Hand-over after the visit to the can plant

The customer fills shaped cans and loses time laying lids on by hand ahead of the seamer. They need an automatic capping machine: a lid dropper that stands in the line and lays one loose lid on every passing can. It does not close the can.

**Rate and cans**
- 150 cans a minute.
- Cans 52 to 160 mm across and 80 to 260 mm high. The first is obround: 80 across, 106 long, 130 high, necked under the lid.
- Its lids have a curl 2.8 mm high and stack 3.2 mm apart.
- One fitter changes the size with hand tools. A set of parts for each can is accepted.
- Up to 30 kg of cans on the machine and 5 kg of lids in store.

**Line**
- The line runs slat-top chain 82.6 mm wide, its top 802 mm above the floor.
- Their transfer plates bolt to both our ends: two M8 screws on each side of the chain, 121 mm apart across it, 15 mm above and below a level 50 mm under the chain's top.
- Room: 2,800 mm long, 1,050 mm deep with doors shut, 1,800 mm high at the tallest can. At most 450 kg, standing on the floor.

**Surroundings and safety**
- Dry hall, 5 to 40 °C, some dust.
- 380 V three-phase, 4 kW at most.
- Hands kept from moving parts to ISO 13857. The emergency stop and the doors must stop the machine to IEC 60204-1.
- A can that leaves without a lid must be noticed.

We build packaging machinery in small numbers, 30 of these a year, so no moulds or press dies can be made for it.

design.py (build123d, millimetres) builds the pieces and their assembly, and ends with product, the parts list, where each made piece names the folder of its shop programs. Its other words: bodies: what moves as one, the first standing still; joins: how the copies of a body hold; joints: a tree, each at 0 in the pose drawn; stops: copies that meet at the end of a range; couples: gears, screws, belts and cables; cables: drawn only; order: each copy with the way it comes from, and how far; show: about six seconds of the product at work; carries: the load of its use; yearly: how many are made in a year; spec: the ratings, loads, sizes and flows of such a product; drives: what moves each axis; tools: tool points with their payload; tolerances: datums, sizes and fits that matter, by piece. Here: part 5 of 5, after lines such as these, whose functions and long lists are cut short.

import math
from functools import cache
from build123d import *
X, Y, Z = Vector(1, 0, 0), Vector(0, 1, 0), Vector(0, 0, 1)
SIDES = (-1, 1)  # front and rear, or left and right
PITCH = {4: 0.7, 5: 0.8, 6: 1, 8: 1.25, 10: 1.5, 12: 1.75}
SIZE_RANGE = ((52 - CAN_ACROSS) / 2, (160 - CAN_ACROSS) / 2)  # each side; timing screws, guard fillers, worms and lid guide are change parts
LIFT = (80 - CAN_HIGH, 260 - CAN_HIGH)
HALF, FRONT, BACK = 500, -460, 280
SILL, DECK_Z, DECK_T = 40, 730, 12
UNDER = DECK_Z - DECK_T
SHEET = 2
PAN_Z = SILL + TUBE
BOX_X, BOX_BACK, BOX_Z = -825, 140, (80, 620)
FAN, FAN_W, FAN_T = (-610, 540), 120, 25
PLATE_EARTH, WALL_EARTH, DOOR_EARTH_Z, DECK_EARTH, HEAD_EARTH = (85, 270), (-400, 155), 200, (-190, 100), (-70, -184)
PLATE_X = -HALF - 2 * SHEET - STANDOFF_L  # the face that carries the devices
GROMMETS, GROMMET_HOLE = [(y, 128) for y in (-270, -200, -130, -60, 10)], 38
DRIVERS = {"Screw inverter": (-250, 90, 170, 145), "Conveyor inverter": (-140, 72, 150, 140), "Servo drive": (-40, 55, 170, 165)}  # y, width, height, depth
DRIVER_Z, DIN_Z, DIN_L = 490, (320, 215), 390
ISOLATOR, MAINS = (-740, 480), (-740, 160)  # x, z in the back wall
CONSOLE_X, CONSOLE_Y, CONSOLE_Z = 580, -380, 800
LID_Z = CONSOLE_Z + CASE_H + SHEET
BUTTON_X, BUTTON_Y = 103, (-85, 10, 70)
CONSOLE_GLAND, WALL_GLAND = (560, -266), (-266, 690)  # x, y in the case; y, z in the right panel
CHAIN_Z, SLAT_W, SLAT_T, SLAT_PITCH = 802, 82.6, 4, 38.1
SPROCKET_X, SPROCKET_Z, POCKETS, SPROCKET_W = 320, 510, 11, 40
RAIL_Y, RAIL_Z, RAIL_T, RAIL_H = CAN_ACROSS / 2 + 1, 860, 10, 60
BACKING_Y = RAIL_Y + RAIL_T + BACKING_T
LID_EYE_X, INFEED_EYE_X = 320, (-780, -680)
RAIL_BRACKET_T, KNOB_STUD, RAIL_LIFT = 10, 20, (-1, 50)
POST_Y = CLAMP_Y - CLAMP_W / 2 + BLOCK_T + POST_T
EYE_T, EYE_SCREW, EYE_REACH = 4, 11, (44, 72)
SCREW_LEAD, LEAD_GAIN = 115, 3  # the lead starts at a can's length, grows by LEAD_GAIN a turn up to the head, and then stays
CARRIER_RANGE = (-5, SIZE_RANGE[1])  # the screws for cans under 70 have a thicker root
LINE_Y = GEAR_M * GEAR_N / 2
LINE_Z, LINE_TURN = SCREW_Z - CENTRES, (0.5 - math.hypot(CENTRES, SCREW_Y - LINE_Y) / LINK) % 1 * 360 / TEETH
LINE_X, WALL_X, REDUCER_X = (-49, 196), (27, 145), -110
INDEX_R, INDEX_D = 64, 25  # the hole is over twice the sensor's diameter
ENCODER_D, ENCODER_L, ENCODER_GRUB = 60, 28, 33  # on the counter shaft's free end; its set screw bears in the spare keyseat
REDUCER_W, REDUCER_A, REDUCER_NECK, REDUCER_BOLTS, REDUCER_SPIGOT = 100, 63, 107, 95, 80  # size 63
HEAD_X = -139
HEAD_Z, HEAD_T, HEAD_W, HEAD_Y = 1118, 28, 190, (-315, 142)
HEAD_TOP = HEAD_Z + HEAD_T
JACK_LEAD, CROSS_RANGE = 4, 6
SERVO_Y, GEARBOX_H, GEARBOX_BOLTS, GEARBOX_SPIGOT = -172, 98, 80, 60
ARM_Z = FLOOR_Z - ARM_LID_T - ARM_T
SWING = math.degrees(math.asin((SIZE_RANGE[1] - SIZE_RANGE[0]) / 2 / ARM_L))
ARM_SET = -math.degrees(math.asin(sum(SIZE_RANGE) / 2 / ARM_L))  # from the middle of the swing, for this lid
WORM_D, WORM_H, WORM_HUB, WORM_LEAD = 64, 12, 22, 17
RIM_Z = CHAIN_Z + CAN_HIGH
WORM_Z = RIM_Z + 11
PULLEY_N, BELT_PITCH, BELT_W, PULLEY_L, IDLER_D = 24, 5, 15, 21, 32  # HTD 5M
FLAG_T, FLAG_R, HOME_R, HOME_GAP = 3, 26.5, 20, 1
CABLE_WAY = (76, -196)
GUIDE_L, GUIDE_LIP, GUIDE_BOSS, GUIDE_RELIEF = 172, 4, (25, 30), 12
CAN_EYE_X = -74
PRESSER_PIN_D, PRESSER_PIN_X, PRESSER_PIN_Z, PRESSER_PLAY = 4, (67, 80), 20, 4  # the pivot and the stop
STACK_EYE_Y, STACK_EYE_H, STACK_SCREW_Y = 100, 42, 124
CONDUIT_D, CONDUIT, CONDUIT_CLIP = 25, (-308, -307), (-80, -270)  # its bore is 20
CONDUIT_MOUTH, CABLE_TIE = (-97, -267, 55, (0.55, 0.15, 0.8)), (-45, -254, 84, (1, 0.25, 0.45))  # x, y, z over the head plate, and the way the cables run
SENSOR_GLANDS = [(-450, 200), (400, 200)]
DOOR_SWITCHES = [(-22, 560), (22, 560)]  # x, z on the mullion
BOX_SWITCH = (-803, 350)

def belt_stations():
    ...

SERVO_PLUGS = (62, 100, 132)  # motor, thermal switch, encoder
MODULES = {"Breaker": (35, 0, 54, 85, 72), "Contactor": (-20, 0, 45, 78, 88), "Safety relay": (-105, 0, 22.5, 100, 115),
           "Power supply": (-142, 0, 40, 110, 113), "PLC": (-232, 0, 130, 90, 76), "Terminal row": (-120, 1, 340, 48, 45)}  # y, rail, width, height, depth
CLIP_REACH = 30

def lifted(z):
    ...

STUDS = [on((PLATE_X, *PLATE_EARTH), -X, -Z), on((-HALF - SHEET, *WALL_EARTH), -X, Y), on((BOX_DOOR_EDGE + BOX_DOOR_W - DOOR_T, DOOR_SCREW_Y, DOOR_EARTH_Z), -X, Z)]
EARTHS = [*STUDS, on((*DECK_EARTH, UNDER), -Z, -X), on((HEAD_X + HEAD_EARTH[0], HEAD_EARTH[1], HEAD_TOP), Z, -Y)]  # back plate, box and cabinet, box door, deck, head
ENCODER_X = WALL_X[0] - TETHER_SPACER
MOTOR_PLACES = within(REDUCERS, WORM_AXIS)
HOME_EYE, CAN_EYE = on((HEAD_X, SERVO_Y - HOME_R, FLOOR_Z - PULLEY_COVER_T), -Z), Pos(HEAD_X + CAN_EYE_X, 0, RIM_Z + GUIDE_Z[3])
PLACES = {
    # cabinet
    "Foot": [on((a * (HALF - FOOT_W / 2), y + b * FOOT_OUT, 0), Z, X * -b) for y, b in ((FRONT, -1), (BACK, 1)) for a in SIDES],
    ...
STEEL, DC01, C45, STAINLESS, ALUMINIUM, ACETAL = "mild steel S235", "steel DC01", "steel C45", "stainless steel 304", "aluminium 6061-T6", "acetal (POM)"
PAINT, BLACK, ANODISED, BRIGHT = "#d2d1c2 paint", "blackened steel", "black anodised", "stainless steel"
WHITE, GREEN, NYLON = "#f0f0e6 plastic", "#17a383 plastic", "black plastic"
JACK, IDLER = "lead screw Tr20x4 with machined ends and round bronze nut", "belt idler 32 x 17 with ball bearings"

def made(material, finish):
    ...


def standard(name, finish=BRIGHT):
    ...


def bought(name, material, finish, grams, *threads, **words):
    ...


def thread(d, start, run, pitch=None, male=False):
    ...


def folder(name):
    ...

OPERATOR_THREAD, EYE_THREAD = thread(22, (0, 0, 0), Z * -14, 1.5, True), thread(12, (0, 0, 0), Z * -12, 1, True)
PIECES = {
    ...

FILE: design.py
    "Home sensor": bought("inductive proximity sensor M12, flush, range 2 mm, 24 V PNP", "brass", "nickel", 25, EYE_THREAD),
    "Pulley set screw": standard("ISO4026 M5x8"),
    "Timing belt": bought(f"timing belt HTD 5M, 15 wide, endless, {len(belt_stations())} teeth", "rubber", "black rubber", 42, flexible=True),
    "Idler sleeve": bought(IDLER, "steel", "steel", 20, thread(8, (0, 0, 0), Z * PULLEY_L)),
    "Idler roller": bought(IDLER, "steel", "steel", 70),
    "Idler screw": standard("ISO10642 M8x25"),
    "Tension screw": standard("ISO4762 M8x30", BLACK),
    "Tension strap": made(STEEL, BLACK),
    "Strap screw": standard("ISO4762 M5x20", BLACK),
    "Swing arm": made(ALUMINIUM, ANODISED),
    "Arm lid": made(STEEL, BLACK),
    "Arm lid screw": standard("ISO10642 M4x10"),
    "Lock washer": standard("ISO7089 M8", BLACK),
    "Lock screw": standard("ISO4762 M8x40", BLACK),
    "Arm bearing outer": standard("BEARING 6001"),
    "Arm bearing inner": standard("BEARING 6001"),
    "Pivot shaft": made(C45, BLACK),
    "Quill": made(ALUMINIUM, ANODISED),
    "Quill screw": standard("ISO4762 M5x16"),
    "Worm spindle": made(C45, BLACK),
    "Separator worm": made("stainless steel 420", BRIGHT),
    "Separator knife": made("stainless steel 420", BRIGHT),
    "Knife screw": standard("ISO7380 M4x6"),
    "Hub key": bought("round-ended feather key 4 x 4 x 16, DIN 6885", C45, "bright steel", 2),
    "Arm gear": made(C45, BLACK),
    "Gear key": bought("round-ended feather key 4 x 4 x 10, DIN 6885", C45, "bright steel", 1),
    "Circlip": bought("shaft circlip DIN 471 12 x 1, groove 11.5 x 1.1", "spring steel", BLACK, 0.5, flexible=True),
    "Idler gear": made("phosphor bronze", "bronze"),
    "Idler pin": standard("ISO2338 8x26"),
    "Belt guard": made("PA12", NYLON),
    "Magazine rod": made(STAINLESS, BRIGHT),
    "Rod foot": made(STAINLESS, BRIGHT),
    "Thumb screw": bought("star knob 32 with M6x16 stud", "steel", NYLON, 17, thread(6, (0, 0, 0), Z * -16, male=True)),
    "Lid guide": made(ALUMINIUM, ANODISED),
    "Guide screw": standard("ISO10642 M4x12"),
    "Lid presser": made(STAINLESS, BRIGHT),
    "Presser pin": standard("ISO2338 4x30"),
    "Can sensor": bought("photoelectric sensor M12 with background suppression, 24 V PNP", "brass", NYLON, 25, EYE_THREAD),
    "Stack bracket": made(STEEL, BLACK),
    "Conduit clip": bought("conduit holder 25", "PA6", NYLON, 5),
    "Cable tie": bought("cable tie 4.8 x 100", "PA6", WHITE, 1),
    "Clip screw": standard("ISO7380 M5x10", BLACK),
}


def copies(name, *numbers):
    return [f"{name}-{k}" for k in numbers or range(1, len(PLACES[name]) + 1)]


def every(*names):
    return [copy for name in names for copy in copies(name)]


def share(k, *names, of=2):
    """The k-th of so many equal shares of each piece's copies."""
    return [copy for name in names for copy in copies(name)[k * len(PLACES[name]) // of:(k + 1) * len(PLACES[name]) // of]]


def place_of(copy):
    name, _, number = copy.rpartition("-")
    return PLACES[name][int(number) - 1]


def bearing(name, number):
    return [f"{name} bearing outer-{number}", f"{name} bearing inner-{number}"]


ENDS = ("front", "rear")
RAILS = [("Infeed", 0, (1, 2), (1, 2), ()), ("Outfeed", 0, (3, 4, 5, 6), (3, 4), ()),
         ("Infeed", 1, (7, 8), (5, 6), (1, 2)), ("Outfeed", 1, (9, 10, 11, 12), (7, 8), ())]  # run, side, rods, brackets, sensors


def eye(k):
    """Bracket, its two screws, sensor and nut."""
    return [f"Sensor bracket-{k}", *copies("Sensor screw", 2 * k - 1, 2 * k), f"Photo-eye-{k + 1}", f"Sensor nut-{k + 2}"]


def actuator(k):
    """The two studs, the actuator and its two nuts on the k-th door."""
    return share(k, "Actuator stud", "Door actuator", "Actuator nut", of=3)


def earth(k):
    """An earth point, in the order of fitting: a stud and nut in sheet, a screw in plate. The paint is masked under it."""
    lug = [f"Earth lug-{k}", f"Earth lock washer-{k}"]
    return [f"Earth stud-{k}", *lug, f"Earth nut-{k}"] if k <= len(STUDS) else [*lug, f"Earth screw-{k - len(STUDS)}"]


BODIES, JOINTS, COUPLES, STOPS = {"frame": every("Deck")}, [], [], []


def joint(name, members, axis, parent="frame", kind="hinge", **words):
    """A body and its joint, through the origin of its first copy."""
    BODIES[name] = members
    JOINTS.append({"name": name, "type": kind, "on": parent, "moves": name, "at": place_of(members[0]).position, "axis": axis, **words})


def couple(follows, drive, *between, **words):
    COUPLES.append({"follows": follows, "drive": drive, "between": between, **words})


def stop(name, at, *between):
    STOPS.append({"joint": name, "at": at, "between": between})


joint("conveyor", [*every("Chain sprocket", "Sprocket shaft", "Sprocket set screw", "Conveyor reducer wheel"), *copies("Drive key", 2, 3), "Bearing unit ring-5", "Unit set screw-5"], Y)
joint("conveyor rotor", every("Conveyor motor rotor", "Conveyor reducer worm"), Z)
couple("conveyor rotor", "conveyor", "Conveyor reducer worm-1", "Conveyor reducer wheel-1", ratio=20, unit=True)
for k, name in enumerate(("infeed wheel", "outfeed wheel"), 1):
    joint(name, [f"End wheel-{k}", f"End shaft-{k}", *copies("End bearing inner", k, k + 2)], Y)
    couple(name, "conveyor", f"End wheel-{k}", "Chain sprocket-1", belt="Slat chain-1")
for roller in every("Return roller", "Snub roller"):
    joint(name := roller.lower().replace("-", " "), [roller], Y)
    couple(name, "conveyor", roller, "Chain sprocket-1", belt="Slat chain-1", crossed=True)

joint("line shaft", [*share(0, "Reversing gear", "Line shaft", "Gear set screw"), "Drive key-1", *every("Stub shaft", "Clutch key", "Overload clutch", "Clutch set screw", "Screw reducer wheel"),
                     "Sprocket-1", "Hub set screw-1", *copies("Shaft key", 1, 2, 3), *copies("Bearing unit ring", 1, 3), *copies("Unit set screw", 1, 3)], -X)
joint("screw rotor", every("Screw motor rotor", "Screw reducer worm"), Z)
couple("screw rotor", "line shaft", "Screw reducer worm-1", "Screw reducer wheel-1", ratio=7.5, unit=True)
joint("counter shaft", [*share(1, "Reversing gear", "Line shaft", "Gear set screw"), "Sprocket-2", "Hub set screw-2", *copies("Shaft key", 4, 5),
                        *copies("Bearing unit ring", 2, 4), *copies("Unit set screw", 2, 4), *every("Encoder hub", "Encoder set screw")], -X)
couple("counter shaft", "line shaft", "Reversing gear-2", "Reversing gear-1", ratio=-1)
for k, (end, shaft) in enumerate(zip(ENDS, ("line shaft", "counter shaft"))):
    carrier = f"{end} carrier"
    joint(carrier, [*share(k, "Screw carrier", "Tail support", "Grease nipple", "Drive support", "Retaining washer", "Retaining screw", "Support screw", "Journal bearing outer", "Guard screw"), f"{end.title()} guard-1"], Y * SIDES[k],
          kind="slide", range=CARRIER_RANGE, holds_by=[f"Carrier washer-{2 * k + 1}", f"Screw carrier-{k + 1}"])
    for limit in CARRIER_RANGE:
        stop(carrier, limit, f"Screw carrier-{k + 1}", f"Carrier bolt-{2 * k + 1}")
    joint(f"{end} screw", [f"Sprocket-{k + 3}", f"{end.title()} timing screw-1", f"Hub set screw-{k + 3}", f"Shaft key-{k + 6}", *share(k, "Tail journal", "Drive journal", "Cross pin", "Journal screw", "Journal bearing inner", "Journal circlip")], -X, carrier)
    couple(f"{end} screw", shaft, f"Sprocket-{k + 3}", f"Sprocket-{k + 1}", belt=f"Roller chain-{k + 1}")

joint("adjuster", every("Adjuster bolt", "Adjuster nut"), -Y, range=[s * 360 * CROSS_RANGE / PITCH[12] for s in SIDES], holds_by=["Foot washer-1", "Column foot-1"])
joint("column", every("Column foot", "Column post", "Column screw", "Column bridge", "Bridge screw", "Flanged bush", "Clamp washer", "Clamp bolt"), Y,
      kind="slide", range=[-CROSS_RANGE, CROSS_RANGE], holds_by=["Foot washer-1", "Column foot-1"])
couple("column", "adjuster", "Column foot-1", "Adjuster bolt-1", ratio=PITCH[12] / 360)
for s in SIDES:
    stop("column", s * CROSS_RANGE, "Column foot-1", "Foot bolt-1")
joint("height screw", every("Height screw"), -Z, "column", range=[360 * h / JACK_LEAD for h in LIFT], holds_by=["Clamp washer-1", "Head slide-1"])
joint("head", [*every("Nut block", "Height nut", "Head slide", "Slide screw", "Head plate", "Head screw", "Head floor", "Floor screw", "Floor bolt", "Gearbox", "Gearbox plug", "Gearbox screw", "Servo stator", "Servo screw",
                      "Timing belt", "Idler sleeve", "Idler screw", "Tension screw", "Tension strap", "Strap screw", "Pulley cover", "Pulley cover screw", "Home sensor", "Lock washer", "Lock screw",
                      "Belt guard", "Magazine rod", "Rod foot", "Thumb screw", "Lid guide", "Guide screw", "Presser pin", "Can sensor", "Stack bracket", "Conduit clip", "Cable tie", "Clip screw"),
               "Photo-eye-4", "Sensor nut-5", *earth(5), *copies("Arm bearing outer", 1, 5)], Z, "column", kind="slide", range=LIFT, holds_by=["Clamp washer-1", "Head slide-1"])
couple("head", "height screw", "Height nut-1", "Height screw-1", ratio=JACK_LEAD / 360, unit=True)
stop("head", LIFT[0], "Head plate-1", "Column bridge-1")
stop("head", LIFT[1], "Nut block-1", "Column bridge-1")
PRESSER_LIFT = 2 * math.degrees(math.atan2(PRESSER_PLAY / 2, PRESSER_PIN_X[1] - PRESSER_PIN_X[0]))
joint("lid presser", every("Lid presser"), -Y, "head", at=place_of("Presser pin-1").position - Y * (GUIDE_BOSS[1] / 2), range=[0, PRESSER_LIFT], holds_by="load")
for limit in (0, PRESSER_LIFT):
    stop("lid presser", limit, "Lid presser-1", "Presser pin-2")
joint("separator", [*every("Drive pulley", "Gearbox carrier", "Home flag"), "End washer-3", "End screw-3"], Z, "head")
joint("servo rotor", every("Servo rotor", "Gearbox sun"), Z, "head")
couple("servo rotor", "separator", "Gearbox sun-1", "Gearbox carrier-1", ratio=10, unit=True)
for k in (1, 2, 3):
    joint(f"belt idler {k}", [f"Idler roller-{k}"], Z, "head")
    couple(f"belt idler {k}", "separator", f"Idler roller-{k}", "Drive pulley-1", belt="Timing belt-1", crossed=k == 1)
for k, end in enumerate(ENDS):
    arm, n, g, b = f"{end} arm", k + 1, 2 * k + 1, 4 * k + 1
    joint(arm, [*share(k, "Swing arm", "Arm lid", "Arm lid screw", "Quill", "Quill screw", "Idler pin"), *copies("Arm bearing outer", b + 1, b + 2, b + 3)], Z, "head",
          range=[s * SWING - ARM_SET for s in SIDES], holds_by=[f"Lock washer-{n}", f"Swing arm-{n}"])
    for s in SIDES:
        stop(arm, s * SWING - ARM_SET, f"Swing arm-{n}", f"Lock screw-{n}")
    joint(f"{end} pivot", [*share(k, "Pivot shaft", "Worm pulley"), f"Pulley set screw-{n}", f"Hub key-{n + 2}", f"Arm gear-{g}", f"Gear key-{g}", f"Circlip-{g}", *copies("Arm bearing inner", b, b + 1)], Z, arm)
    joint(f"{end} idler gear", [f"Idler gear-{n}"], Z, arm)
    joint(f"{end} worm", [*share(k, "Separator worm", "Separator knife", "Knife screw", "Worm spindle"), f"Hub key-{n}", f"End washer-{n}", f"End screw-{n}",
                          f"Arm gear-{g + 1}", f"Gear key-{g + 1}", f"Circlip-{g + 1}", *copies("Arm bearing inner", b + 2, b + 3)], Z, arm)
    couple(f"{end} pivot", "separator", f"Worm pulley-{n}", "Drive pulley-1", belt="Timing belt-1")
    couple(f"{end} idler gear", f"{end} pivot", f"Idler gear-{n}", f"Arm gear-{g}", ratio=-1)
    couple(f"{end} worm", f"{end} idler gear", f"Arm gear-{g + 1}", f"Idler gear-{n}", ratio=-1)

for run, k, rods, brackets, eyes in RAILS:
    name = f"{ENDS[k]} {run.lower()} rail"
    height, bracket, clamps = f"{name} height", f"Rail bracket-{brackets[0]}", share(k, "Post bolt", "Post clamp", "Post washer", "Post set screw") if run == "Outfeed" else []
    joint(height, [*copies("Rail bracket", *brackets), *copies("Star knob", *brackets), *clamps], Z, kind="slide", range=RAIL_LIFT,
          holds_by=[f"Bracket screw-{2 * brackets[0]}", bracket], comes_out=not clamps)
    stop(height, RAIL_LIFT[0], bracket, f"Bracket screw-{2 * brackets[0]}")
    if clamps:
        stop(height, RAIL_LIFT[1], clamps[0], f"Rail post-{2 * k + 1}")
    joint(name, [*copies("Rail rod", *rods), *copies("Rod screw", *rods), *copies("Stop washer", *brackets), *copies("Stop screw", *brackets),
                 *share(k, f"{run} rail", f"{run} backing", f"{run} rail screw"), *[copy for e in eyes for copy in eye(e)]],
          Y * SIDES[k], height, kind="slide", range=SIZE_RANGE, holds_by=[f"Star knob-{brackets[0]}", f"Rail rod-{rods[0]}"])
    stop(name, SIZE_RANGE[0], f"Stop washer-{brackets[0]}", bracket)
    stop(name, SIZE_RANGE[1], f"Rail rod-{rods[0]}", bracket)

# The doors have no stays: each swings until it nears what stands beside it, and the magnet of its switch holds it shut
joint("left door", [*share(0, "Hinge cap"), "Left door-1", "Door lip-1", *actuator(0)], -Z, range=[0, 120], after={"lock": 90, "right door": 90}, lifts_off=True)
joint("right door", [*share(1, "Hinge cap"), "Right door-1", "Lock case-1", *actuator(1)], Z, range=[0, 170], after={"lock": 90}, lifts_off=True)
joint("lock", every("Lock handle", "Lock cam"), -Y, "right door", range=[0, 90], holds_by=["Lock handle-1", "Lock case-1"])
UNSCREWED = {f"door screw {k}": 14 * 360 for k in (1, 2)}  # the electrics open with a tool only
joint("box door", [*every("Box hinge cap", "Box door", "Door filter"), *copies("Clinch nut", 11, 12), *earth(3), *actuator(2)], Z, range=[0, 120], after=UNSCREWED, lifts_off=True)
for name, screw in zip(UNSCREWED, copies("Door screw")):
    joint(name, [screw], -X, "box door", kind="screw", pitch=PITCH[5], range=[0, UNSCREWED[name]], comes_out=True)
joint("fan", every("Fan rotor"), Y)

FRAME_WELDS = [(f"Leg-{k}", f"Foot-{k}") for k in (1, 2, 3, 4)]
FRAME_WELDS += [(f"{rail}-{k + 1}", leg) for rail in ("Bottom rail", "Top rail") for k in (0, 1) for leg in share(k, "Leg")]
FRAME_WELDS += [(piece, f"Leg-{leg}") for k, panel in enumerate(("Left panel-1", "Right panel-1"), 1) for piece in (*copies("Cross rail", k, k + 2), panel) for leg in (k, k + 2)]
FRAME_WELDS += [("Floor pan-1", rail) for rail in copies("Bottom rail")] + [("Mullion-1", "Floor pan-1"), ("Mullion-1", "Top rail-1")]
FRAME_WELDS += [*zip(copies("Cross rail"), 2 * ["Left panel-1", "Right panel-1"]), ("Console stiffener-1", "Leg-2"), ("Console stiffener-1", "Right panel-1")]
WELDS = FRAME_WELDS + [(hinge, base) for k, door_leaf in enumerate(("Left door-1", "Right door-1")) for half, base in (("Hinge pin", f"Leg-{k + 1}"), ("Hinge cap", door_leaf)) for hinge in share(k, half)]
WELDS += [("Box front-1", "Box shell-1"), ("Box back-1", "Box shell-1")] + [(f"Box hinge {half}-{k}", base) for half, base in (("pin", "Box front-1"), ("cap", "Box door-1")) for k in (1, 2)]
WELDS += [*zip(copies("Magazine rod"), copies("Rod foot")), ("Door lip-1", "Left door-1")]
CLINCHED = [*zip(copies("Clinch nut"), 6 * ["Box shell-1"] + 4 * ["Console case-1"] + 2 * ["Box door-1"]),
            *zip(copies("Small clinch nut"), 10 * ["Back plate-1"] + 4 * ["Box cover-1"] + 4 * ["Box back-1"] + 2 * ["Box front-1"]),
            *zip(copies("Actuator stud"), 2 * ["Left door-1"] + 2 * ["Right door-1"] + 2 * ["Box door-1"])]
RIVETED = list(zip(copies("Rivet nut"), 3 * copies("Top rail") + 4 * ["Bottom rail-2", "Top rail-2"]))
WALLS = ("Shaft hanger", "Reducer hanger", "Front cheek", "Rear cheek")
PRESSED = [*zip(copies("End wheel"), copies("End shaft")), *zip(copies("End bearing outer"), copies("End housing")), *zip(copies("End bearing inner"), 2 * copies("End shaft")),
           ("Flanged bush-1", "Column foot-1"), ("Flanged bush-2", "Column bridge-1"), ("Height nut-1", "Nut block-1"),
           *zip(copies("Shoe sleeve"), copies("Chain shoe")), *CLINCHED, *[(pin, "Lid guide-1") for pin in copies("Presser pin")],
           *[(dowel, wall) for k, wall in enumerate(every(*WALLS)) for dowel in share(k, "Wall dowel", of=5)]]
for n in (1, 2):
    PRESSED += [(f"Journal bearing inner-{2 * n - 1}", f"Tail journal-{n}"), (f"Cross pin-{n}", f"Tail journal-{n}"),
                (f"Journal bearing inner-{2 * n}", f"Drive journal-{n}"), (f"Journal bearing outer-{2 * n}", f"Drive support-{n}")]
    for j, (housing, shaft) in enumerate((("Head floor-1", "Pivot shaft"), (f"Swing arm-{n}", "Pivot shaft"), (f"Quill-{n}", "Worm spindle"), (f"Quill-{n}", "Worm spindle")), 4 * n - 3):
        PRESSED += [(f"Arm bearing outer-{j}", housing), (f"Arm bearing inner-{j}", f"{shaft}-{n}")]
    PRESSED += [(f"Idler pin-{n}", f"Swing arm-{n}")]
CLAMPED = [("Lock case-1", "Right door-1"), *[(copy, f"DIN rail-{MODULES[name][1] + 1}") for name in MODULES for copy in copies(name)]]
SNAPPED = [*zip(copies("Circlip"), ("Pivot shaft-1", "Worm spindle-1", "Pivot shaft-2", "Worm spindle-2")), *zip(copies("Journal circlip"), copies("Drive journal")),
           *[(grommet, "Box shell-1") for grommet in copies("Grommet")]]
GLUED = [("Touch glass-1", "Touch panel-1"), ("Cover gasket-1", "Box cover-1"), ("Door gasket-1", "Box front-1")]


def put(what, way, travel=60):
    return [{"put": [what] if isinstance(what, str) else what, "from": way, "travel": travel}]


def lead(what, *moves):
    return [{"put": [what], "path": moves}]


def thread_in(what):
    return [{"put": [what], "in_place": "threaded"}]


def drive_in(what, travel=30, along=Z):
    """Fasteners come in along their own axes; those that point one way go in together."""
    ways = {}
    for copy in what:
        place = place_of(copy)
        ways.setdefault(tuple(round(v, 3) + 0 for v in (place * Pos(along)).position - place.position), []).append(copy)
    return [step for way, group in ways.items() for step in put(group, way, travel)]


def nuts_on(what, travel, away):
    """Nuts in a tight place come from the side, away(place), and then along their axes."""
    return [step for nut in what for step in lead(nut, place_of(nut).z_axis.direction * travel, *away(place_of(nut).position))]


def keys_in(*what):
    return drive_in(what, 5, X)


def aside(name, *steps):
    """What is built on the bench first; it is then put as @name."""
    return [{"group": name, "steps": sum(steps, [])}]


def clinch(sheet):
    return drive_in([nut for nut, host in CLINCHED if host == sheet and "nut" in nut])


def with_nuts(sheet):
    """A sheet gets its nuts on the press; it is then put as @sheet."""
    return aside(sheet, put(f"{sheet.capitalize()}-1", Z), clinch(f"{sheet.capitalize()}-1"))


def earth_steps(k):
    return [step for copy in earth(k) for step in drive_in([copy], 90)]


def actuator_steps(k):
    return drive_in(actuator(k)[:2], along=-Z) + drive_in(actuator(k)[2:3]) + drive_in(actuator(k)[3:])


def wall_steps(k, *screws):
    return drive_in(share(k, "Wall dowel", of=5)) + drive_in(copies("Wall screw", *screws))


def shaft_steps(k):
    return aside(f"shaft {k + 1}", put(f"Line shaft-{k + 1}", Z), keys_in(*copies("Shaft key", 2 * k + 2, 2 * k + 3)), put(f"Reversing gear-{k + 1}", -X, 160), put(f"Sprocket-{k + 1}", X, 100),
                 drive_in([f"Gear set screw-{k + 1}", f"Hub set screw-{k + 1}"]))


def geared_motor_steps(k, name, wall, way):
    return aside(f"{name.lower()} drive", put(every(f"{name} reducer", f"{name} reducer wheel", f"{name} reducer worm"), Z), put(every(f"{name} motor", f"{name} motor rotor"), -Z),
                 drive_in(share(k, "Motor screw"), 40), nuts_on(share(k, "Motor nut"), 14, lambda p: [(p.X - MOTOR_PLACES[k].position.X, p.Y - MOTOR_PLACES[k].position.Y, 0)]), put(wall, way), drive_in(share(k, "Reducer screw"), 35))


def unit_steps(*numbers):
    return [step for n in numbers for step in drive_in([f"Bearing unit-{n}", f"Bearing unit ring-{n}"]) + drive_in(share(n - 1, "Unit screw", of=5))]


def screw_steps(k):
    n, name = k + 1, f"{ENDS[k]} screw unit"
    support = aside(f"drive support {n}", put(f"Drive support-{n}", Z), drive_in(bearing("Journal", 2 * n)), drive_in(share(k, "Retaining washer")), drive_in(share(k, "Retaining screw")))
    return aside(name, put(f"{ENDS[k].title()} timing screw-1", Z), drive_in(share(k, "Tail journal", "Drive journal"), 80), drive_in(share(k, "Cross pin", "Journal screw"), 90),
                 drive_in(bearing("Journal", 2 * n - 1)), put(f"Tail support-{n}", -X), support, put(f"@drive support {n}", X, 70), put(f"Journal circlip-{n}", X),
                 put(f"Screw carrier-{n}", -Z), drive_in(share(k, "Support screw", "Grease nipple"), 40), keys_in(f"Shaft key-{k + 6}"), put(f"Sprocket-{k + 3}", X), drive_in([f"Hub set screw-{k + 3}"])) + put(f"@{name}", Z, 200)


def rail_steps(run, k, rods, brackets, eyes):
    name, out = f"{ENDS[k]} {run.lower()} guide", Y * SIDES[k]
    sensors = [put(e[0], out) + drive_in(e[1:3]) + drive_in(e[3:4]) + drive_in(e[4:], 12) for e in map(eye, eyes)]
    return aside(name, put(share(k, f"{run} backing"), Z), put(copies("Rail rod", *rods), out), drive_in(copies("Rod screw", *rods)),
                 put(share(k, f"{run} rail"), -out), drive_in(share(k, f"{run} rail screw"))) + lead(f"@{name}", out * -70, Z * 200) + sum(sensors, [])


def arm_steps(k):
    """Both gears go on with their keyways pointing the same way."""
    n, g, b, name = k + 1, 2 * k + 1, 4 * k + 1, f"{ENDS[k]} swing arm"
    worm = aside(f"worm {n}", put(f"Separator worm-{n}", Z), put(f"Separator knife-{n}", Z), drive_in(share(k, "Knife screw")))
    return (aside(name, put(f"Swing arm-{n}", Z), put(f"Quill-{n}", -Z), drive_in(share(k, "Quill screw"), 120), put(f"Idler pin-{n}", Z),
                  put(bearing("Arm", b + 1), -Z), put(bearing("Arm", b + 2), Z), put(bearing("Arm", b + 3), -Z),
                  put(f"Pivot shaft-{n}", -Z, 70), put(f"Worm spindle-{n}", -Z, 140), *[lead(key, place_of(key).x_axis.direction * 3, Z * 60) for key in copies("Gear key", g, g + 1)],
                  put(copies("Arm gear", g, g + 1), Z), put(f"Idler gear-{n}", Z), put(copies("Circlip", g, g + 1), Z), put(f"Arm lid-{n}", Z), drive_in(share(k, "Arm lid screw")),
                  keys_in(f"Hub key-{n}"), worm, put(f"@worm {n}", -Z), drive_in([f"End washer-{n}"]), drive_in([f"End screw-{n}"]))
            + put(bearing("Arm", b), Z) + put(f"@{name}", -Z) + drive_in([f"Lock washer-{n}"]) + drive_in([f"Lock screw-{n}"], 45)
            + keys_in(f"Hub key-{n + 2}") + put(f"Worm pulley-{n}", Z) + drive_in([f"Pulley set screw-{n}"], 15))


# Screws and set screws of the drives, the conveyor and the head go in with thread locker, but for those that are slackened to set a size.
ORDER = sum([
    # the welded frame
    put(copies("Foot"), Z), put(copies("Leg"), Z), put(copies("Bottom rail"), Z, 700), put(copies("Cross rail", 1, 2), Z, 700), put("Floor pan-1", Z, 700), put(copies("Cross rail", 3, 4), Z, 200),
    put("Mullion-1", Z), put(copies("Top rail"), Z), put(copies("Hinge pin"), -Y), put("Left panel-1", -X), put("Right panel-1", X),
    put("Console stiffener-1", Z), drive_in(copies("Rivet nut")), put("Nip tunnel-1", X), drive_in(copies("Tunnel screw")), drive_in(copies("Tunnel nut")),
    # side box and console brackets
    aside("side box", put("Box shell-1", Z), clinch("Box shell-1"), with_nuts("box front"), put("@box front", -Y), with_nuts("box back"), put("@box back", Y), put(copies("Box hinge pin"), -Y)), put("@side box", -X),
    drive_in(copies("Box screw"), 90), drive_in(copies("Standoff")), drive_in(copies("Grommet")), earth_steps(2),
    put(copies("Console bracket"), X), drive_in(copies("Console screw")), drive_in(["Cable gland-1"]), drive_in(["Gland nut-1"], 50),
    drive_in(every("Door switch", "Box door switch")), drive_in(copies("Switch screw")),
    # the deck with both drives
    aside("deck", put("Deck-1", Z), earth_steps(4), put("Shaft hanger-1", -Z), wall_steps(0, 1, 2, 3, 4), unit_steps(1, 2), drive_in(["Index sensor-1"], 40), drive_in(["Sensor nut-6"]),
          shaft_steps(0), put("@shaft 1", X, 110), shaft_steps(1), put("@shaft 2", X, 110),
          aside("shoe wall", put("Shaft hanger-2", Z), drive_in(copies("Chain shoe")), drive_in(copies("Shoe sleeve"), 50), drive_in(copies("Shoe washer")),
                drive_in(copies("Shoe bolt"), 75), drive_in(copies("Shoe nut"))), put("@shoe wall", X, 100),
          wall_steps(1, 5, 6, 7, 8), unit_steps(3, 4), keys_in("Shaft key-1"), put("Overload clutch-1", -X),
          put("Tether spacer-1", -X), put(every("Encoder case", "Encoder hub"), -X), drive_in(every("Tether screw", "Encoder set screw"), 45),
          aside("stub", put("Stub shaft-1", Z), keys_in("Drive key-1", "Clutch key-1")), put("@stub", -X),
          geared_motor_steps(0, "Screw", "Reducer hanger-1", X), put("@screw drive", -X, 130), wall_steps(2, 9, 10),
          geared_motor_steps(1, "Conveyor", "Front cheek-1", Y), put("@conveyor drive", -Z, 300), wall_steps(3, 11, 12, 13),
          aside("sprocket", put("Sprocket shaft-1", Z), keys_in(*copies("Drive key", 2, 3)), put("Chain sprocket-1", Y, 130), drive_in(copies("Sprocket set screw"))), put("@sprocket", Y, 130),
          *[aside(f"snub {n}", put(f"Roller pin-{n + 3}", Z), put(f"Snub roller-{n}", Y, 100)) + put(f"@snub {n}", Y, 300) for n in (1, 2)], drive_in(share(0, "Snub screw"), 35), put("Rear cheek-1", Y, 55),
          wall_steps(4, 14, 15, 16), drive_in(share(1, "Snub screw"), 35), unit_steps(5), drive_in(every("Unit set screw", "Clutch set screw"))),
    put("@deck", Z, 650), drive_in(copies("Deck screw")), drive_in([*copies("Cable gland", 3, 4), "Conduit bush-1"]), drive_in(["Bush nut-1"]),
    # conveyor
    aside("beam", put("Beam channel-1", Z), put(copies("Beam spacer"), Y), put("Beam channel-2", Y), drive_in(copies("Beam screw")),
          put(copies("Wear strip"), Z), drive_in(copies("Strip screw")), nuts_on(copies("Strip nut"), 15, lambda p: [Y * -p.Y, Z * 80])),

    put(copies("Beam sleeve"), Z), put("@beam", Z), drive_in(copies("Beam bolt"), 80), put(share(0, "Take-up plate", "Roller hanger"), -Y), drive_in(share(0, "Take-up screw", "Hanger screw")),
    *[aside(f"end wheel {n}", put(f"End shaft-{n}", Z), put(f"End wheel-{n}", -Y, 100)) + put(f"@end wheel {n}", Y, 130) for n in (1, 2)],
    put(copies("Roller pin", 1, 2, 3), Y), drive_in(share(0, "Roller screw")), put(copies("Return roller"), Y, 100),
    put(copies("Nip bar"), Y, 100), drive_in(share(0, "Nip screw")),
    put(share(1, "Take-up plate", "Roller hanger"), Y), drive_in(share(1, "Take-up screw", "Hanger screw", "Roller screw", "Nip screw")),
    *[drive_in(bearing("End", n)) for n in (1, 2, 3, 4)], drive_in(copies("End housing"), along=-Z), drive_in(every("Housing screw", "Nose screw")), thread_in("Slat chain-1"),
    # timing screws
    put(copies("Guard filler"), Z, 80), drive_in(copies("Filler screw")), put(every("Front base", "Rear base"), Z), drive_in(copies("Base screw")),
    screw_steps(0), screw_steps(1), drive_in(copies("Carrier washer"), 10), drive_in(copies("Carrier bolt"), 35),
    thread_in("Roller chain-1"), thread_in("Roller chain-2"), put(every("Front guard", "Rear guard"), Z, 160), drive_in(copies("Guard screw")),
    # guide rails
    drive_in(copies("Rail bracket"), along=Y), drive_in(copies("Bracket screw"), 130), put(every("Rail post", "Eye post"), Z), drive_in(copies("Post screw")),
    drive_in(["Reflector-1", "Photo-eye-1"]), drive_in(copies("Sensor nut", 1, 2), 12),
    put(copies("Post clamp"), Z, 130), drive_in(copies("Post washer")), drive_in(copies("Post bolt")), *[rail_steps(*rail) for rail in RAILS],
    drive_in(copies("Stop washer")), drive_in(every("Stop screw", "Star knob", "Post set screw")),
    # column
    aside("column", put("Column foot-1", Z), put("Flanged bush-1", Z), put(copies("Column post"), Z), drive_in(copies("Column screw"), 45),
          put(every("Height screw", "Height nut"), Z, 320), put("Nut block-1", Z, 260), aside("bridge", put("Column bridge-1", Z), put("Flanged bush-2", -Z)), put("@bridge", Z), drive_in(copies("Bridge screw")),
          put("Head slide-1", -Y), drive_in(copies("Slide screw"), 40), drive_in(copies("Clamp washer")), drive_in(copies("Clamp bolt"), 50)),
    put("@column", Z, 200), drive_in(copies("Foot washer")), drive_in(copies("Foot bolt"), 40), put("Adjuster block-1", Z), drive_in(copies("Block screw")), put("Adjuster nut-1", Z), drive_in(["Adjuster bolt-1"], 95),
    # head; the belt is laid on with the keyways of the two worm pulleys pointing opposite ways
    aside("head unit", put("Head plate-1", Z), put(every("Gearbox", "Gearbox plug", "Gearbox carrier", "Gearbox sun"), Z), drive_in(copies("Gearbox screw")),
          put(every("Servo stator", "Servo rotor"), Z), drive_in(copies("Servo screw"), 170),
          aside("head floor", put("Head floor-1", Z), put(every("Idler sleeve", "Idler roller"), Z), put("Tension strap-1", -Z), drive_in(every("Idler screw", "Tension screw")),
                arm_steps(0), arm_steps(1), put("Belt guard-1", Z), thread_in("Timing belt-1")),
          put("@head floor", -Z), drive_in(every("Floor screw", "Floor bolt"), 40), put("Drive pulley-1", -Z), put("Home flag-1", -Z), drive_in(["End washer-3"]), drive_in(["End screw-3", "Strap screw-1"]),
          put("Pulley cover-1", -Z), drive_in(every("Pulley cover screw", "Home sensor")),
          *[aside(f"magazine rod {n}", put(f"Magazine rod-{n}", Z), drive_in([f"Rod foot-{n}"], along=X)) + put(f"@magazine rod {n}", Z, 300) for n in (1, 2, 3, 4)],
          aside("lid guide", put("Lid guide-1", Z), put("Lid presser-1", Z), drive_in(every("Presser pin", "Can sensor"), 65)), put("@lid guide", -Z),
          drive_in(every("Guide screw", "Thumb screw"))),
    put("@head unit", Z, 200), drive_in(copies("Head screw"), 50), earth_steps(5),
    put(every("Stack bracket", "Conduit clip"), Z), drive_in(copies("Clip screw")), drive_in(["Photo-eye-4"]), drive_in(["Sensor nut-5"], 15), [{"put": copies("Cable tie"), "in_place": "tied"}],
    aside("back plate", put("Back plate-1", Z), clinch("Back plate-1"), drive_in(every("DIN rail", *DRIVERS)), *[put(copy, -Y, 400) for copy in every(*MODULES)],
          drive_in(copies("Device screw")), earth_steps(1)),
    [{"put": every("Fan frame", "Fan rotor"), "path": [Y * -60, Z * -60, X * -300]}], drive_in(["Fan filter-1"]), drive_in(copies("Fan screw"), 45), nuts_on(copies("Fan nut"), 30, lambda p: [Z * -30, X * -300]),
    put("@back plate", -X, 320), drive_in(copies("Back plate screw")), drive_in(every("Isolator", "Mains inlet"), 50), drive_in(["Panel nut-4", *copies("Inlet screw")], 50),
    put("Console case-1", Z), *[lead(nut, Z * -10, X * (CONSOLE_X - place_of(nut).position.X), Z * 100) for nut in copies("Clinch nut")[6:10]],
    drive_in(copies("Case screw")), drive_in(["Cable gland-2"]), drive_in(["Gland nut-2"]),
    aside("console lid", put("Console lid-1", Z), put(every("Touch panel", "Touch glass"), Z), drive_in(copies("Screen screw"), 40),
          put(every("Emergency stop", "Push button"), Z), drive_in(copies("Panel nut", 1, 2, 3), 50)),
    put("@console lid", Z), drive_in(copies("Console lid screw")),
    # covers and doors
    aside("left leaf", put("Left door-1", Z), put(share(0, "Hinge cap"), -X), put("Door lip-1", X), actuator_steps(0)), lead("@left leaf", Z * 22, Y * -60),
    aside("right leaf", put("Right door-1", Z), put(share(1, "Hinge cap"), X), put(every("Lock case", "Lock handle"), -Y), actuator_steps(1)), lead("@right leaf", Z * 22, Y * -60), put("Lock cam-1", Y, 760),
    put("Rear panel-1", Y), drive_in(copies("Panel screw")),
    aside("box cover", put("Box cover-1", Z), clinch("Box cover-1"), put("Cover gasket-1", X)), put("@box cover", -X), drive_in(copies("Cover screw")), put("Door gasket-1", -Y),
    aside("box leaf", put("Box door-1", Z), put(copies("Box hinge cap"), X), clinch("Box door-1"), earth_steps(3), actuator_steps(2), put("Door filter-1", Y)), lead("@box leaf", Z * 22, Y * -60),
    put(copies("Door keeper"), -X), drive_in(every("Keeper screw", "Door screw")),
], [])


def laid(d, *corners, body="frame"):
    """The points of a cable that runs straight between corners, with bends of 3.3 diameters."""
    corners = [Vector(c) for c in corners]
    ways = [(q - p).normalized() for p, q in zip(corners, corners[1:])]
    points = [[body, corners[0], ways[0]]]
    for corner, into, out in zip(corners[1:], ways, ways[1:]):
        reach = 3.3 * d * math.tan(math.radians(into.get_angle(out)) / 2)
        points += [[body, corner - into * reach, into], [body, corner + out * reach, out]]
    return points + [[body, corners[-1], ways[-1]]]


def cable(d, through, finish="grey plastic"):
    return {"d": d, "finish": finish, "through": through}


def wire(d, *corners, **words):
    return cable(d, laid(d, *corners), **words)


def terminal(name, side, shift=0, deep=22):
    """On the top (1) or bottom (-1) of a device on the rails."""
    y, rail, _, h, _ = MODULES[name]
    return Vector(PLATE_X - deep, y + shift, DIN_Z[rail] + side * h / 2)


def field(grommet, shift=0, rise=0):
    """From the terminal row through a grommet into the cabinet."""
    (y, z), start = GROMMETS[grommet], terminal("Terminal row", -1)
    return [(start.X + rise, y + shift, start.Z), (start.X + rise, y + shift, z + rise)]


def on_head(*points):
    return [["head", Vector(HEAD_X + x, y, HEAD_TOP + z), Vector(way).normalized()] for x, y, z, way in points]


def from_conduit(*shift):
    """A cable's place in the conduit's mouth over the head, and in the tie."""
    return [(*(Vector(x, y, z) + Vector(*shift)), way) for x, y, z, way in (CONDUIT_MOUTH, CABLE_TIE)]


WAY_Y, WAY_Z, TRAY_Z = [y for y, _ in GROMMETS], GROMMETS[0][1], PAN_Z + SHEET + 6
ROW_TOP, ROW_FOOT, ROW_FACE = terminal("Terminal row", 1).Z, terminal("Terminal row", -1).Z, PLATE_X - MODULES["Terminal row"][4]
LOOP_Z = ARM_Z - 20  # under the swing arms
RUBBER, EARTH_WIRE = "black rubber", "green plastic"
LUGS = [(place * Pos(20, 0, 3)).position for place in EARTHS]

CABLES = [
    # supply: inlet, isolator, breaker, both contactors, terminal row
    wire(12, (MAINS[0], BOX_BACK - 30, MAINS[1]), (MAINS[0], 40, MAINS[1]), (ISOLATOR[0], 40, ISOLATOR[1]), (ISOLATOR[0], BOX_BACK - 46, ISOLATOR[1]), finish=RUBBER),
    wire(8, (ISOLATOR[0] + 7.5, 102, ISOLATOR[1]), (PLATE_X - 22, 102, ISOLATOR[1]), (PLATE_X - 22, 35, ISOLATOR[1]), terminal("Breaker", 1)),
    wire(6, terminal("Breaker", -1), terminal("Breaker", -1) - Z * 24, terminal("Contactor", -1) - Z * 27.5, terminal("Contactor", -1)),
    wire(6, terminal("Contactor", 1), terminal("Contactor", 1) + Z * 24, terminal("Contactor", 1, -46) + Z * 24, terminal("Contactor", 1, -46)),
    *[wire(6, p, (p.X, p.Y, ROW_TOP)) for p in [terminal(name, -1, shift) for name, shift in (("Breaker", 10), ("Contactor", -46), ("Contactor", -32), ("Contactor", -14), ("Safety relay", 0),
                                                                                           ("Power supply", -10), ("Power supply", 10), ("PLC", -30), ("PLC", 30))]],
    # neutral and earth go straight from the inlet to the terminal row, and an earth wire from there to each lug; the head's lies in the conduit
    wire(6, (MAINS[0] + 14, BOX_BACK - 30, MAINS[1] - 4), (MAINS[0] + 14, 40, MAINS[1] - 4), (PLATE_X - 22, 40, MAINS[1] - 4), (PLATE_X - 22, 40, ROW_FOOT)),
    wire(4, LUGS[0], (PLATE_X - 3, PLATE_EARTH[0], DIN_Z[1] + 34), (PLATE_X - 22, PLATE_EARTH[0], DIN_Z[1]), (PLATE_X - 22, 50, DIN_Z[1]), finish=EARTH_WIRE),
    wire(4, LUGS[1], LUGS[1] + Y * 35, (PLATE_X - 10, -285, WALL_EARTH[1]), (PLATE_X - 10, -285, ROW_FOOT), finish=EARTH_WIRE),
    cable(4, [["box door", LUGS[2], Z], ["box door", LUGS[2] + (-24, 0, 26), -X], ["frame", (-590, -440, 256), Y], ["frame", (-610, -390, 300), Y],
              ["frame", (-625, -320, 225), Y], ["frame", (ROW_FACE, -283, DIN_Z[1]), X]], EARTH_WIRE),
    wire(4, *field(4, 0, 7), (-470, WAY_Y[4], WAY_Z + 7), (-420, DECK_EARTH[1], WAY_Z + 7), (-420, DECK_EARTH[1], LUGS[3].Z), LUGS[3], finish=EARTH_WIRE),
    cable(4, on_head(from_conduit(0, 5, -4)[0], (-66, -234, 50, -Z), (-68, -226, 22, -Z)) + [["head", LUGS[4], Y]], EARTH_WIRE),
    # fan
    *[wire(1.5, *[(FAN[0] - 30 + shift, y, z) for y, z in ((125, FAN[1] - FAN_W / 2), (125, DIN_Z[1]), (40 + shift, DIN_Z[1]))], (ROW_FACE, 40 + shift, DIN_Z[1]), finish=colour)
      for shift, colour in ((0, "red plastic"), (5, NYLON))],
    # each driver: supply, motor output, control
    *[wire(d, (PLATE_X - 130, y + shift, DRIVER_Z - h / 2), (PLATE_X - 130, y + shift, DIN_Z[1]), (ROW_FACE, y + shift, DIN_Z[1])) for y, _, h, _ in DRIVERS.values() for d, shift in ((8, -15), (8, 0), (6, 15))],
    # the motors under the deck
    wire(10, *field(3), (-272, WAY_Y[3], WAY_Z), (-272, WAY_Y[3], LINE_Z - REDUCER_NECK - 152), finish=RUBBER),
    wire(10, *field(2), (-430, WAY_Y[2], WAY_Z), (-340, WAY_Y[2], TRAY_Z), (140, WAY_Y[2], TRAY_Z), (257, -212, 130), (257, -212, SPROCKET_Z - REDUCER_NECK - 152), finish=RUBBER),
    # the conduit slides through its bush as the head rises, and has its slack under the deck
    wire(12, *field(0), (-HALF - 10, WAY_Y[0], WAY_Z)),
    cable(CONDUIT_D, laid(CONDUIT_D, (-HALF - 10, WAY_Y[0], WAY_Z), (-440, WAY_Y[0], WAY_Z)) + [["frame", (-200, -300, WAY_Z), X], ["frame", (-80, -310, 250), Z]]
          + laid(CONDUIT_D, (*CONDUIT, UNDER - LIFT[1] - 10), (*CONDUIT, DECK_Z + 24 - LIFT[0]), body="head")
          + on_head((CONDUIT_CLIP[0] - CLIP_REACH, CONDUIT_CLIP[1], -30, Z), (CONDUIT_CLIP[0] - CLIP_REACH, CONDUIT_CLIP[1], 12, Z), CONDUIT_MOUTH), RUBBER),
    cable(7, on_head(*from_conduit(0, -5, 2), (12, -236, 124, (1, 0.1, 0.7)), (50, SERVO_Y - 12, GEARBOX_H + SERVO_PLUGS[0], Y)), RUBBER),
    cable(4, on_head(*from_conduit(-2, 5, 0), (20, -226, 116, (1, 0.1, 0.6)), (66, -208, 170, Z), (53, SERVO_Y - 12, GEARBOX_H + SERVO_PLUGS[1], Y)), RUBBER),
    cable(6, on_head(*from_conduit(-4, 1, 5), (4, -224, 130, (1, 0.1, 0.9)), (52, -216, 196, Z), (50, SERVO_Y - 12, GEARBOX_H + SERVO_PLUGS[2], Y)), RUBBER),
    cable(4, on_head(*from_conduit(), (50, -240, 100, X), (100, -190, 72, (0, 1, -1)), (80, -90, 20, Y), (92, 120, 36, Y), (36, 168, STACK_EYE_H, -X),
                     (0, STACK_EYE_Y + EYE_T + 26, STACK_EYE_H, -Y)), "light grey plastic"),
    # home sensor and can sensor, down through the head plate
    *[cable(3, on_head(*from_conduit(3, s * 2, -4), (30, -238 + 2 * s, 88, X), (CABLE_WAY[0], CABLE_WAY[1] + 2 * s, 30, -Z))
            + laid(3, *[(HEAD_X + CABLE_WAY[0], CABLE_WAY[1] + 2 * s, z) for z in (HEAD_Z, LOOP_Z)], *[(HEAD_X + x, y, LOOP_Z) for x, y in way], (sensor * lifted(tail)).position, body="head"), "light grey plastic")
      for s, sensor, tail, way in ((1, HOME_EYE, 20, [(0, SERVO_Y - HOME_R)]), (-1, CAN_EYE, 26, [(CAN_EYE_X, CABLE_WAY[1] - 2), (CAN_EYE_X, 0)]))],
    # console: the touch panel, and the three buttons in one cable
    *[wire(6, *field(1, shift, 3), (-430, WAY_Y[1] + shift, WAY_Z + 3), (-340, WAY_Y[1] + shift, TRAY_Z), (0, WAY_Y[1] + shift, TRAY_Z), (120, WALL_GLAND[0] + shift, TRAY_Z),
           *[(x, WALL_GLAND[0] + shift, z) for x, z in ((440, TRAY_Z), (440, WALL_GLAND[1]), (CONSOLE_GLAND[0], WALL_GLAND[1]), (CONSOLE_GLAND[0], top))], *end)
      for shift, top, end in ((-3.1, LID_Z - 34, []), (3.1, CONSOLE_Z + 34, [(CONSOLE_X + BUTTON_X - 7.5, CONSOLE_Y + BUTTON_Y[2], LID_Z - 42)]))],
    *[wire(6, (CONSOLE_X + BUTTON_X, CONSOLE_Y + a + 7.5, LID_Z - 42), (CONSOLE_X + BUTTON_X, CONSOLE_Y + b - 7.5, LID_Z - 42)) for a, b in zip(BUTTON_Y, BUTTON_Y[1:])],
    # door switches
    *[wire(4, *field(1, 3 * s, -6), (-450 + 3 * s, WAY_Y[1] + 3 * s, WAY_Z - 6), (-450 + 3 * s, WAY_Y[1] + 3 * s, TRAY_Z), (-450 + 3 * s, -405 + 3 * s, TRAY_Z), (56 * s, -405 + 3 * s, TRAY_Z),
           (56 * s, -405 + 3 * s, z), (56 * s, FRONT - 8, z), (x + 9 * s, FRONT - 8, z)) for s, (x, z) in zip(SIDES, DOOR_SWITCHES)],
    wire(4, (PLATE_X - 22, -290, DIN_Z[1]), (PLATE_X - 22, -420, DIN_Z[1]), (-770, -420, DIN_Z[1]), (-770, -420, BOX_SWITCH[1]), (-770, FRONT - 10, BOX_SWITCH[1]), (BOX_SWITCH[0] + 9, FRONT - 10, BOX_SWITCH[1])),
    # encoder
    wire(5, *field(4, 0, -7), (-460, WAY_Y[4], WAY_Z - 7), (-400, WAY_Y[4], TRAY_Z), (-100, WAY_Y[4], TRAY_Z), *[(ENCODER_X - ENCODER_L / 2, LINE_Y, z) for z in (TRAY_Z, LINE_Z - ENCODER_D / 2)]),
    wire(4, *field(4, -7.5), (-420, WAY_Y[4] - 7.5, WAY_Z), (-340, INDEX_R - LINE_Y, TRAY_Z), (-30, INDEX_R - LINE_Y, TRAY_Z), (-30, INDEX_R - LINE_Y, LINE_Z), (WALL_X[0] - 20, INDEX_R - LINE_Y, LINE_Z)),
    *[cable(4, laid(4, *field(4, 5 - shift), (SENSOR_GLANDS[0][0] + shift, WAY_Y[4] + 5 - shift, WAY_Z), *[(SENSOR_GLANDS[0][0] + shift, SENSOR_GLANDS[0][1], z) for z in (WAY_Z, DECK_Z + 25)])
            + [["frame", (-520, 205, 790 + shift), -X], ["frame", (x + 50, 215, 775 + 4 * shift), -X], ["rear infeed rail", (x, BACKING_Y + EYE_T + 26, RAIL_Z - EYE_REACH[0]), -Y]])
      for x, shift in zip(INFEED_EYE_X, (2.5, -2.5))],
    # the lid eye's cable has slack over the eye, which is set higher for taller cans
    wire(4, *field(4, -2.5), (-420, WAY_Y[4] - 2.5, WAY_Z), (-300, SENSOR_GLANDS[1][1], TRAY_Z), *[(*SENSOR_GLANDS[1], z) for z in (TRAY_Z, RIM_Z + 70)],
         *[(LID_EYE_X, SENSOR_GLANDS[1][1], z) for z in (RIM_Z + 70, RIM_Z)], (LID_EYE_X, POST_Y + 26, RIM_Z)),
]

# One can: the screws make a turn, the chain runs a tenth further than their lead, and the worms drop a lid.
CHAIN_TURN = 1.1 * SCREW_LEAD / (POCKETS * SLAT_PITCH) * 360

product = {
    "name": "Automatic capping machine (lid dropper for shaped cans)",
    "yearly": 30,
    "pieces": {name: piece if "bought" in piece else {"folder": folder(name), **piece} for name, piece in PIECES.items()},
    "bodies": BODIES,
    "joins": [[*pair, kind] for kind, pairs in (("weld", WELDS), ("press", PRESSED), ("clamp", CLAMPED), ("snap", SNAPPED), ("stake", RIVETED), ("glue", GLUED), ("magnet", [("Door filter-1", "Box door-1")])) for pair in pairs],
    "joints": JOINTS,
    "stops": STOPS,
    "couples": COUPLES,
    "drives": [
        {"joint": "conveyor", "by": ["Conveyor motor-1", "Conveyor motor rotor-1"], "rated": 56, "peak": 85, "speed": 420},  # 3.75 N m x 20 x 0.75
        {"joint": "line shaft", "by": ["Screw motor-1", "Screw motor rotor-1"], "rated": 30, "peak": 30, "speed": 1135},  # the clutch's setting; the reducer gives 65
        {"joint": "separator", "by": ["Servo stator-1", "Servo rotor-1"], "rated": 5, "peak": 10, "speed": 1800},  # limited in the drive to what the belt bears
        {"joint": "fan", "by": ["Fan frame-1", "Fan rotor-1"], "rated": 0.008, "peak": 0.015, "speed": 13800},
    ],
    "tools": [{"on": "Head plate-1", "at": [HEAD_X, 0, WORM_Z + WORM_H], "payload_kg": 5}],
    # 380 V 3N~, 16 A: mains inlet, isolator, breaker C16 (2.5 mm2), then both contactors in series to the terminal row.
    #   Screw inverter, 4.1 A: screw motor, 3.7 A, by 4 x 1.5 mm2 through grommet 4.
    #   Conveyor inverter, 2.3 A: conveyor motor, 1.6 A, by 4 x 1.5 mm2 through grommet 3.
    # 220 V, one phase behind the contactors: servo drive, 5 A, 15 A peak; motor (4 x 1.5 mm2), thermal switch and encoder by the conduit through grommet 1.
    #   Its control supply is taken ahead of the contactors, so that it keeps its position through a stop.
    # 24 V DC, 5 A, from the power supply ahead of the contactors: PLC, safety relay, contactor coils, touch panel, sensors, shaft encoder, fan.
    #   PLC inputs: the shaft encoder's two tracks on the fast counter, can sensor and home sensor (conduit); start and reset buttons (grommet 2).
    #   PLC outputs: run and speed of each inverter, pulses to the servo drive; the touch panel is on its serial port.
    #   Safety relay: emergency stop and three door switches in two channels. Its instant contact has all three drives brake to rest in 0.2 s;
    #   after 0.3 s its delayed contacts take their torque off, by their control cables, and drop both contactors (stop category 1).
    # The PLC turns the worms to the home flag after power on. It runs the screws only while both infeed eyes see a queue, whose cans come in at the screws' first lead,
    # and gives the worms one turn only when the can sensor has seen a can in the coming pocket. The turn follows the shaft encoder, through the screws' stops and starts;
    # the index sets its count to zero.
    "cables": CABLES,
    # Before coating, hangers and cheeks are screwed under the deck and lined up; the dowel holes are then drilled and reamed through both,
    # and the deck's are opened to their slip fit. Each plate is numbered for its place and stays with its deck
    "tolerances": {"together": [["Deck", wall] for wall in WALLS]},
    "order": ORDER,
    "show": [
        {"move": {"line shaft": 3 * 360, "separator": 3 * 360, "conveyor": 3 * CHAIN_TURN}, "seconds": 3, "steady": True},
        {"move": {"height screw": 360 * LIFT[1] / JACK_LEAD, "front arm": SWING - ARM_SET, "rear arm": SWING - ARM_SET}, "seconds": 1.5},
        {"move": {"height screw": 0, "front arm": 0, "rear arm": 0}, "seconds": 1.5},
    ],
    "carries": [{"on": copies("Wear strip"), "newtons": 300}, {"on": copies("Separator worm"), "newtons": 50}],
    "spec": {"grams": 390000, "volts": 380, "watts": 4000},
}
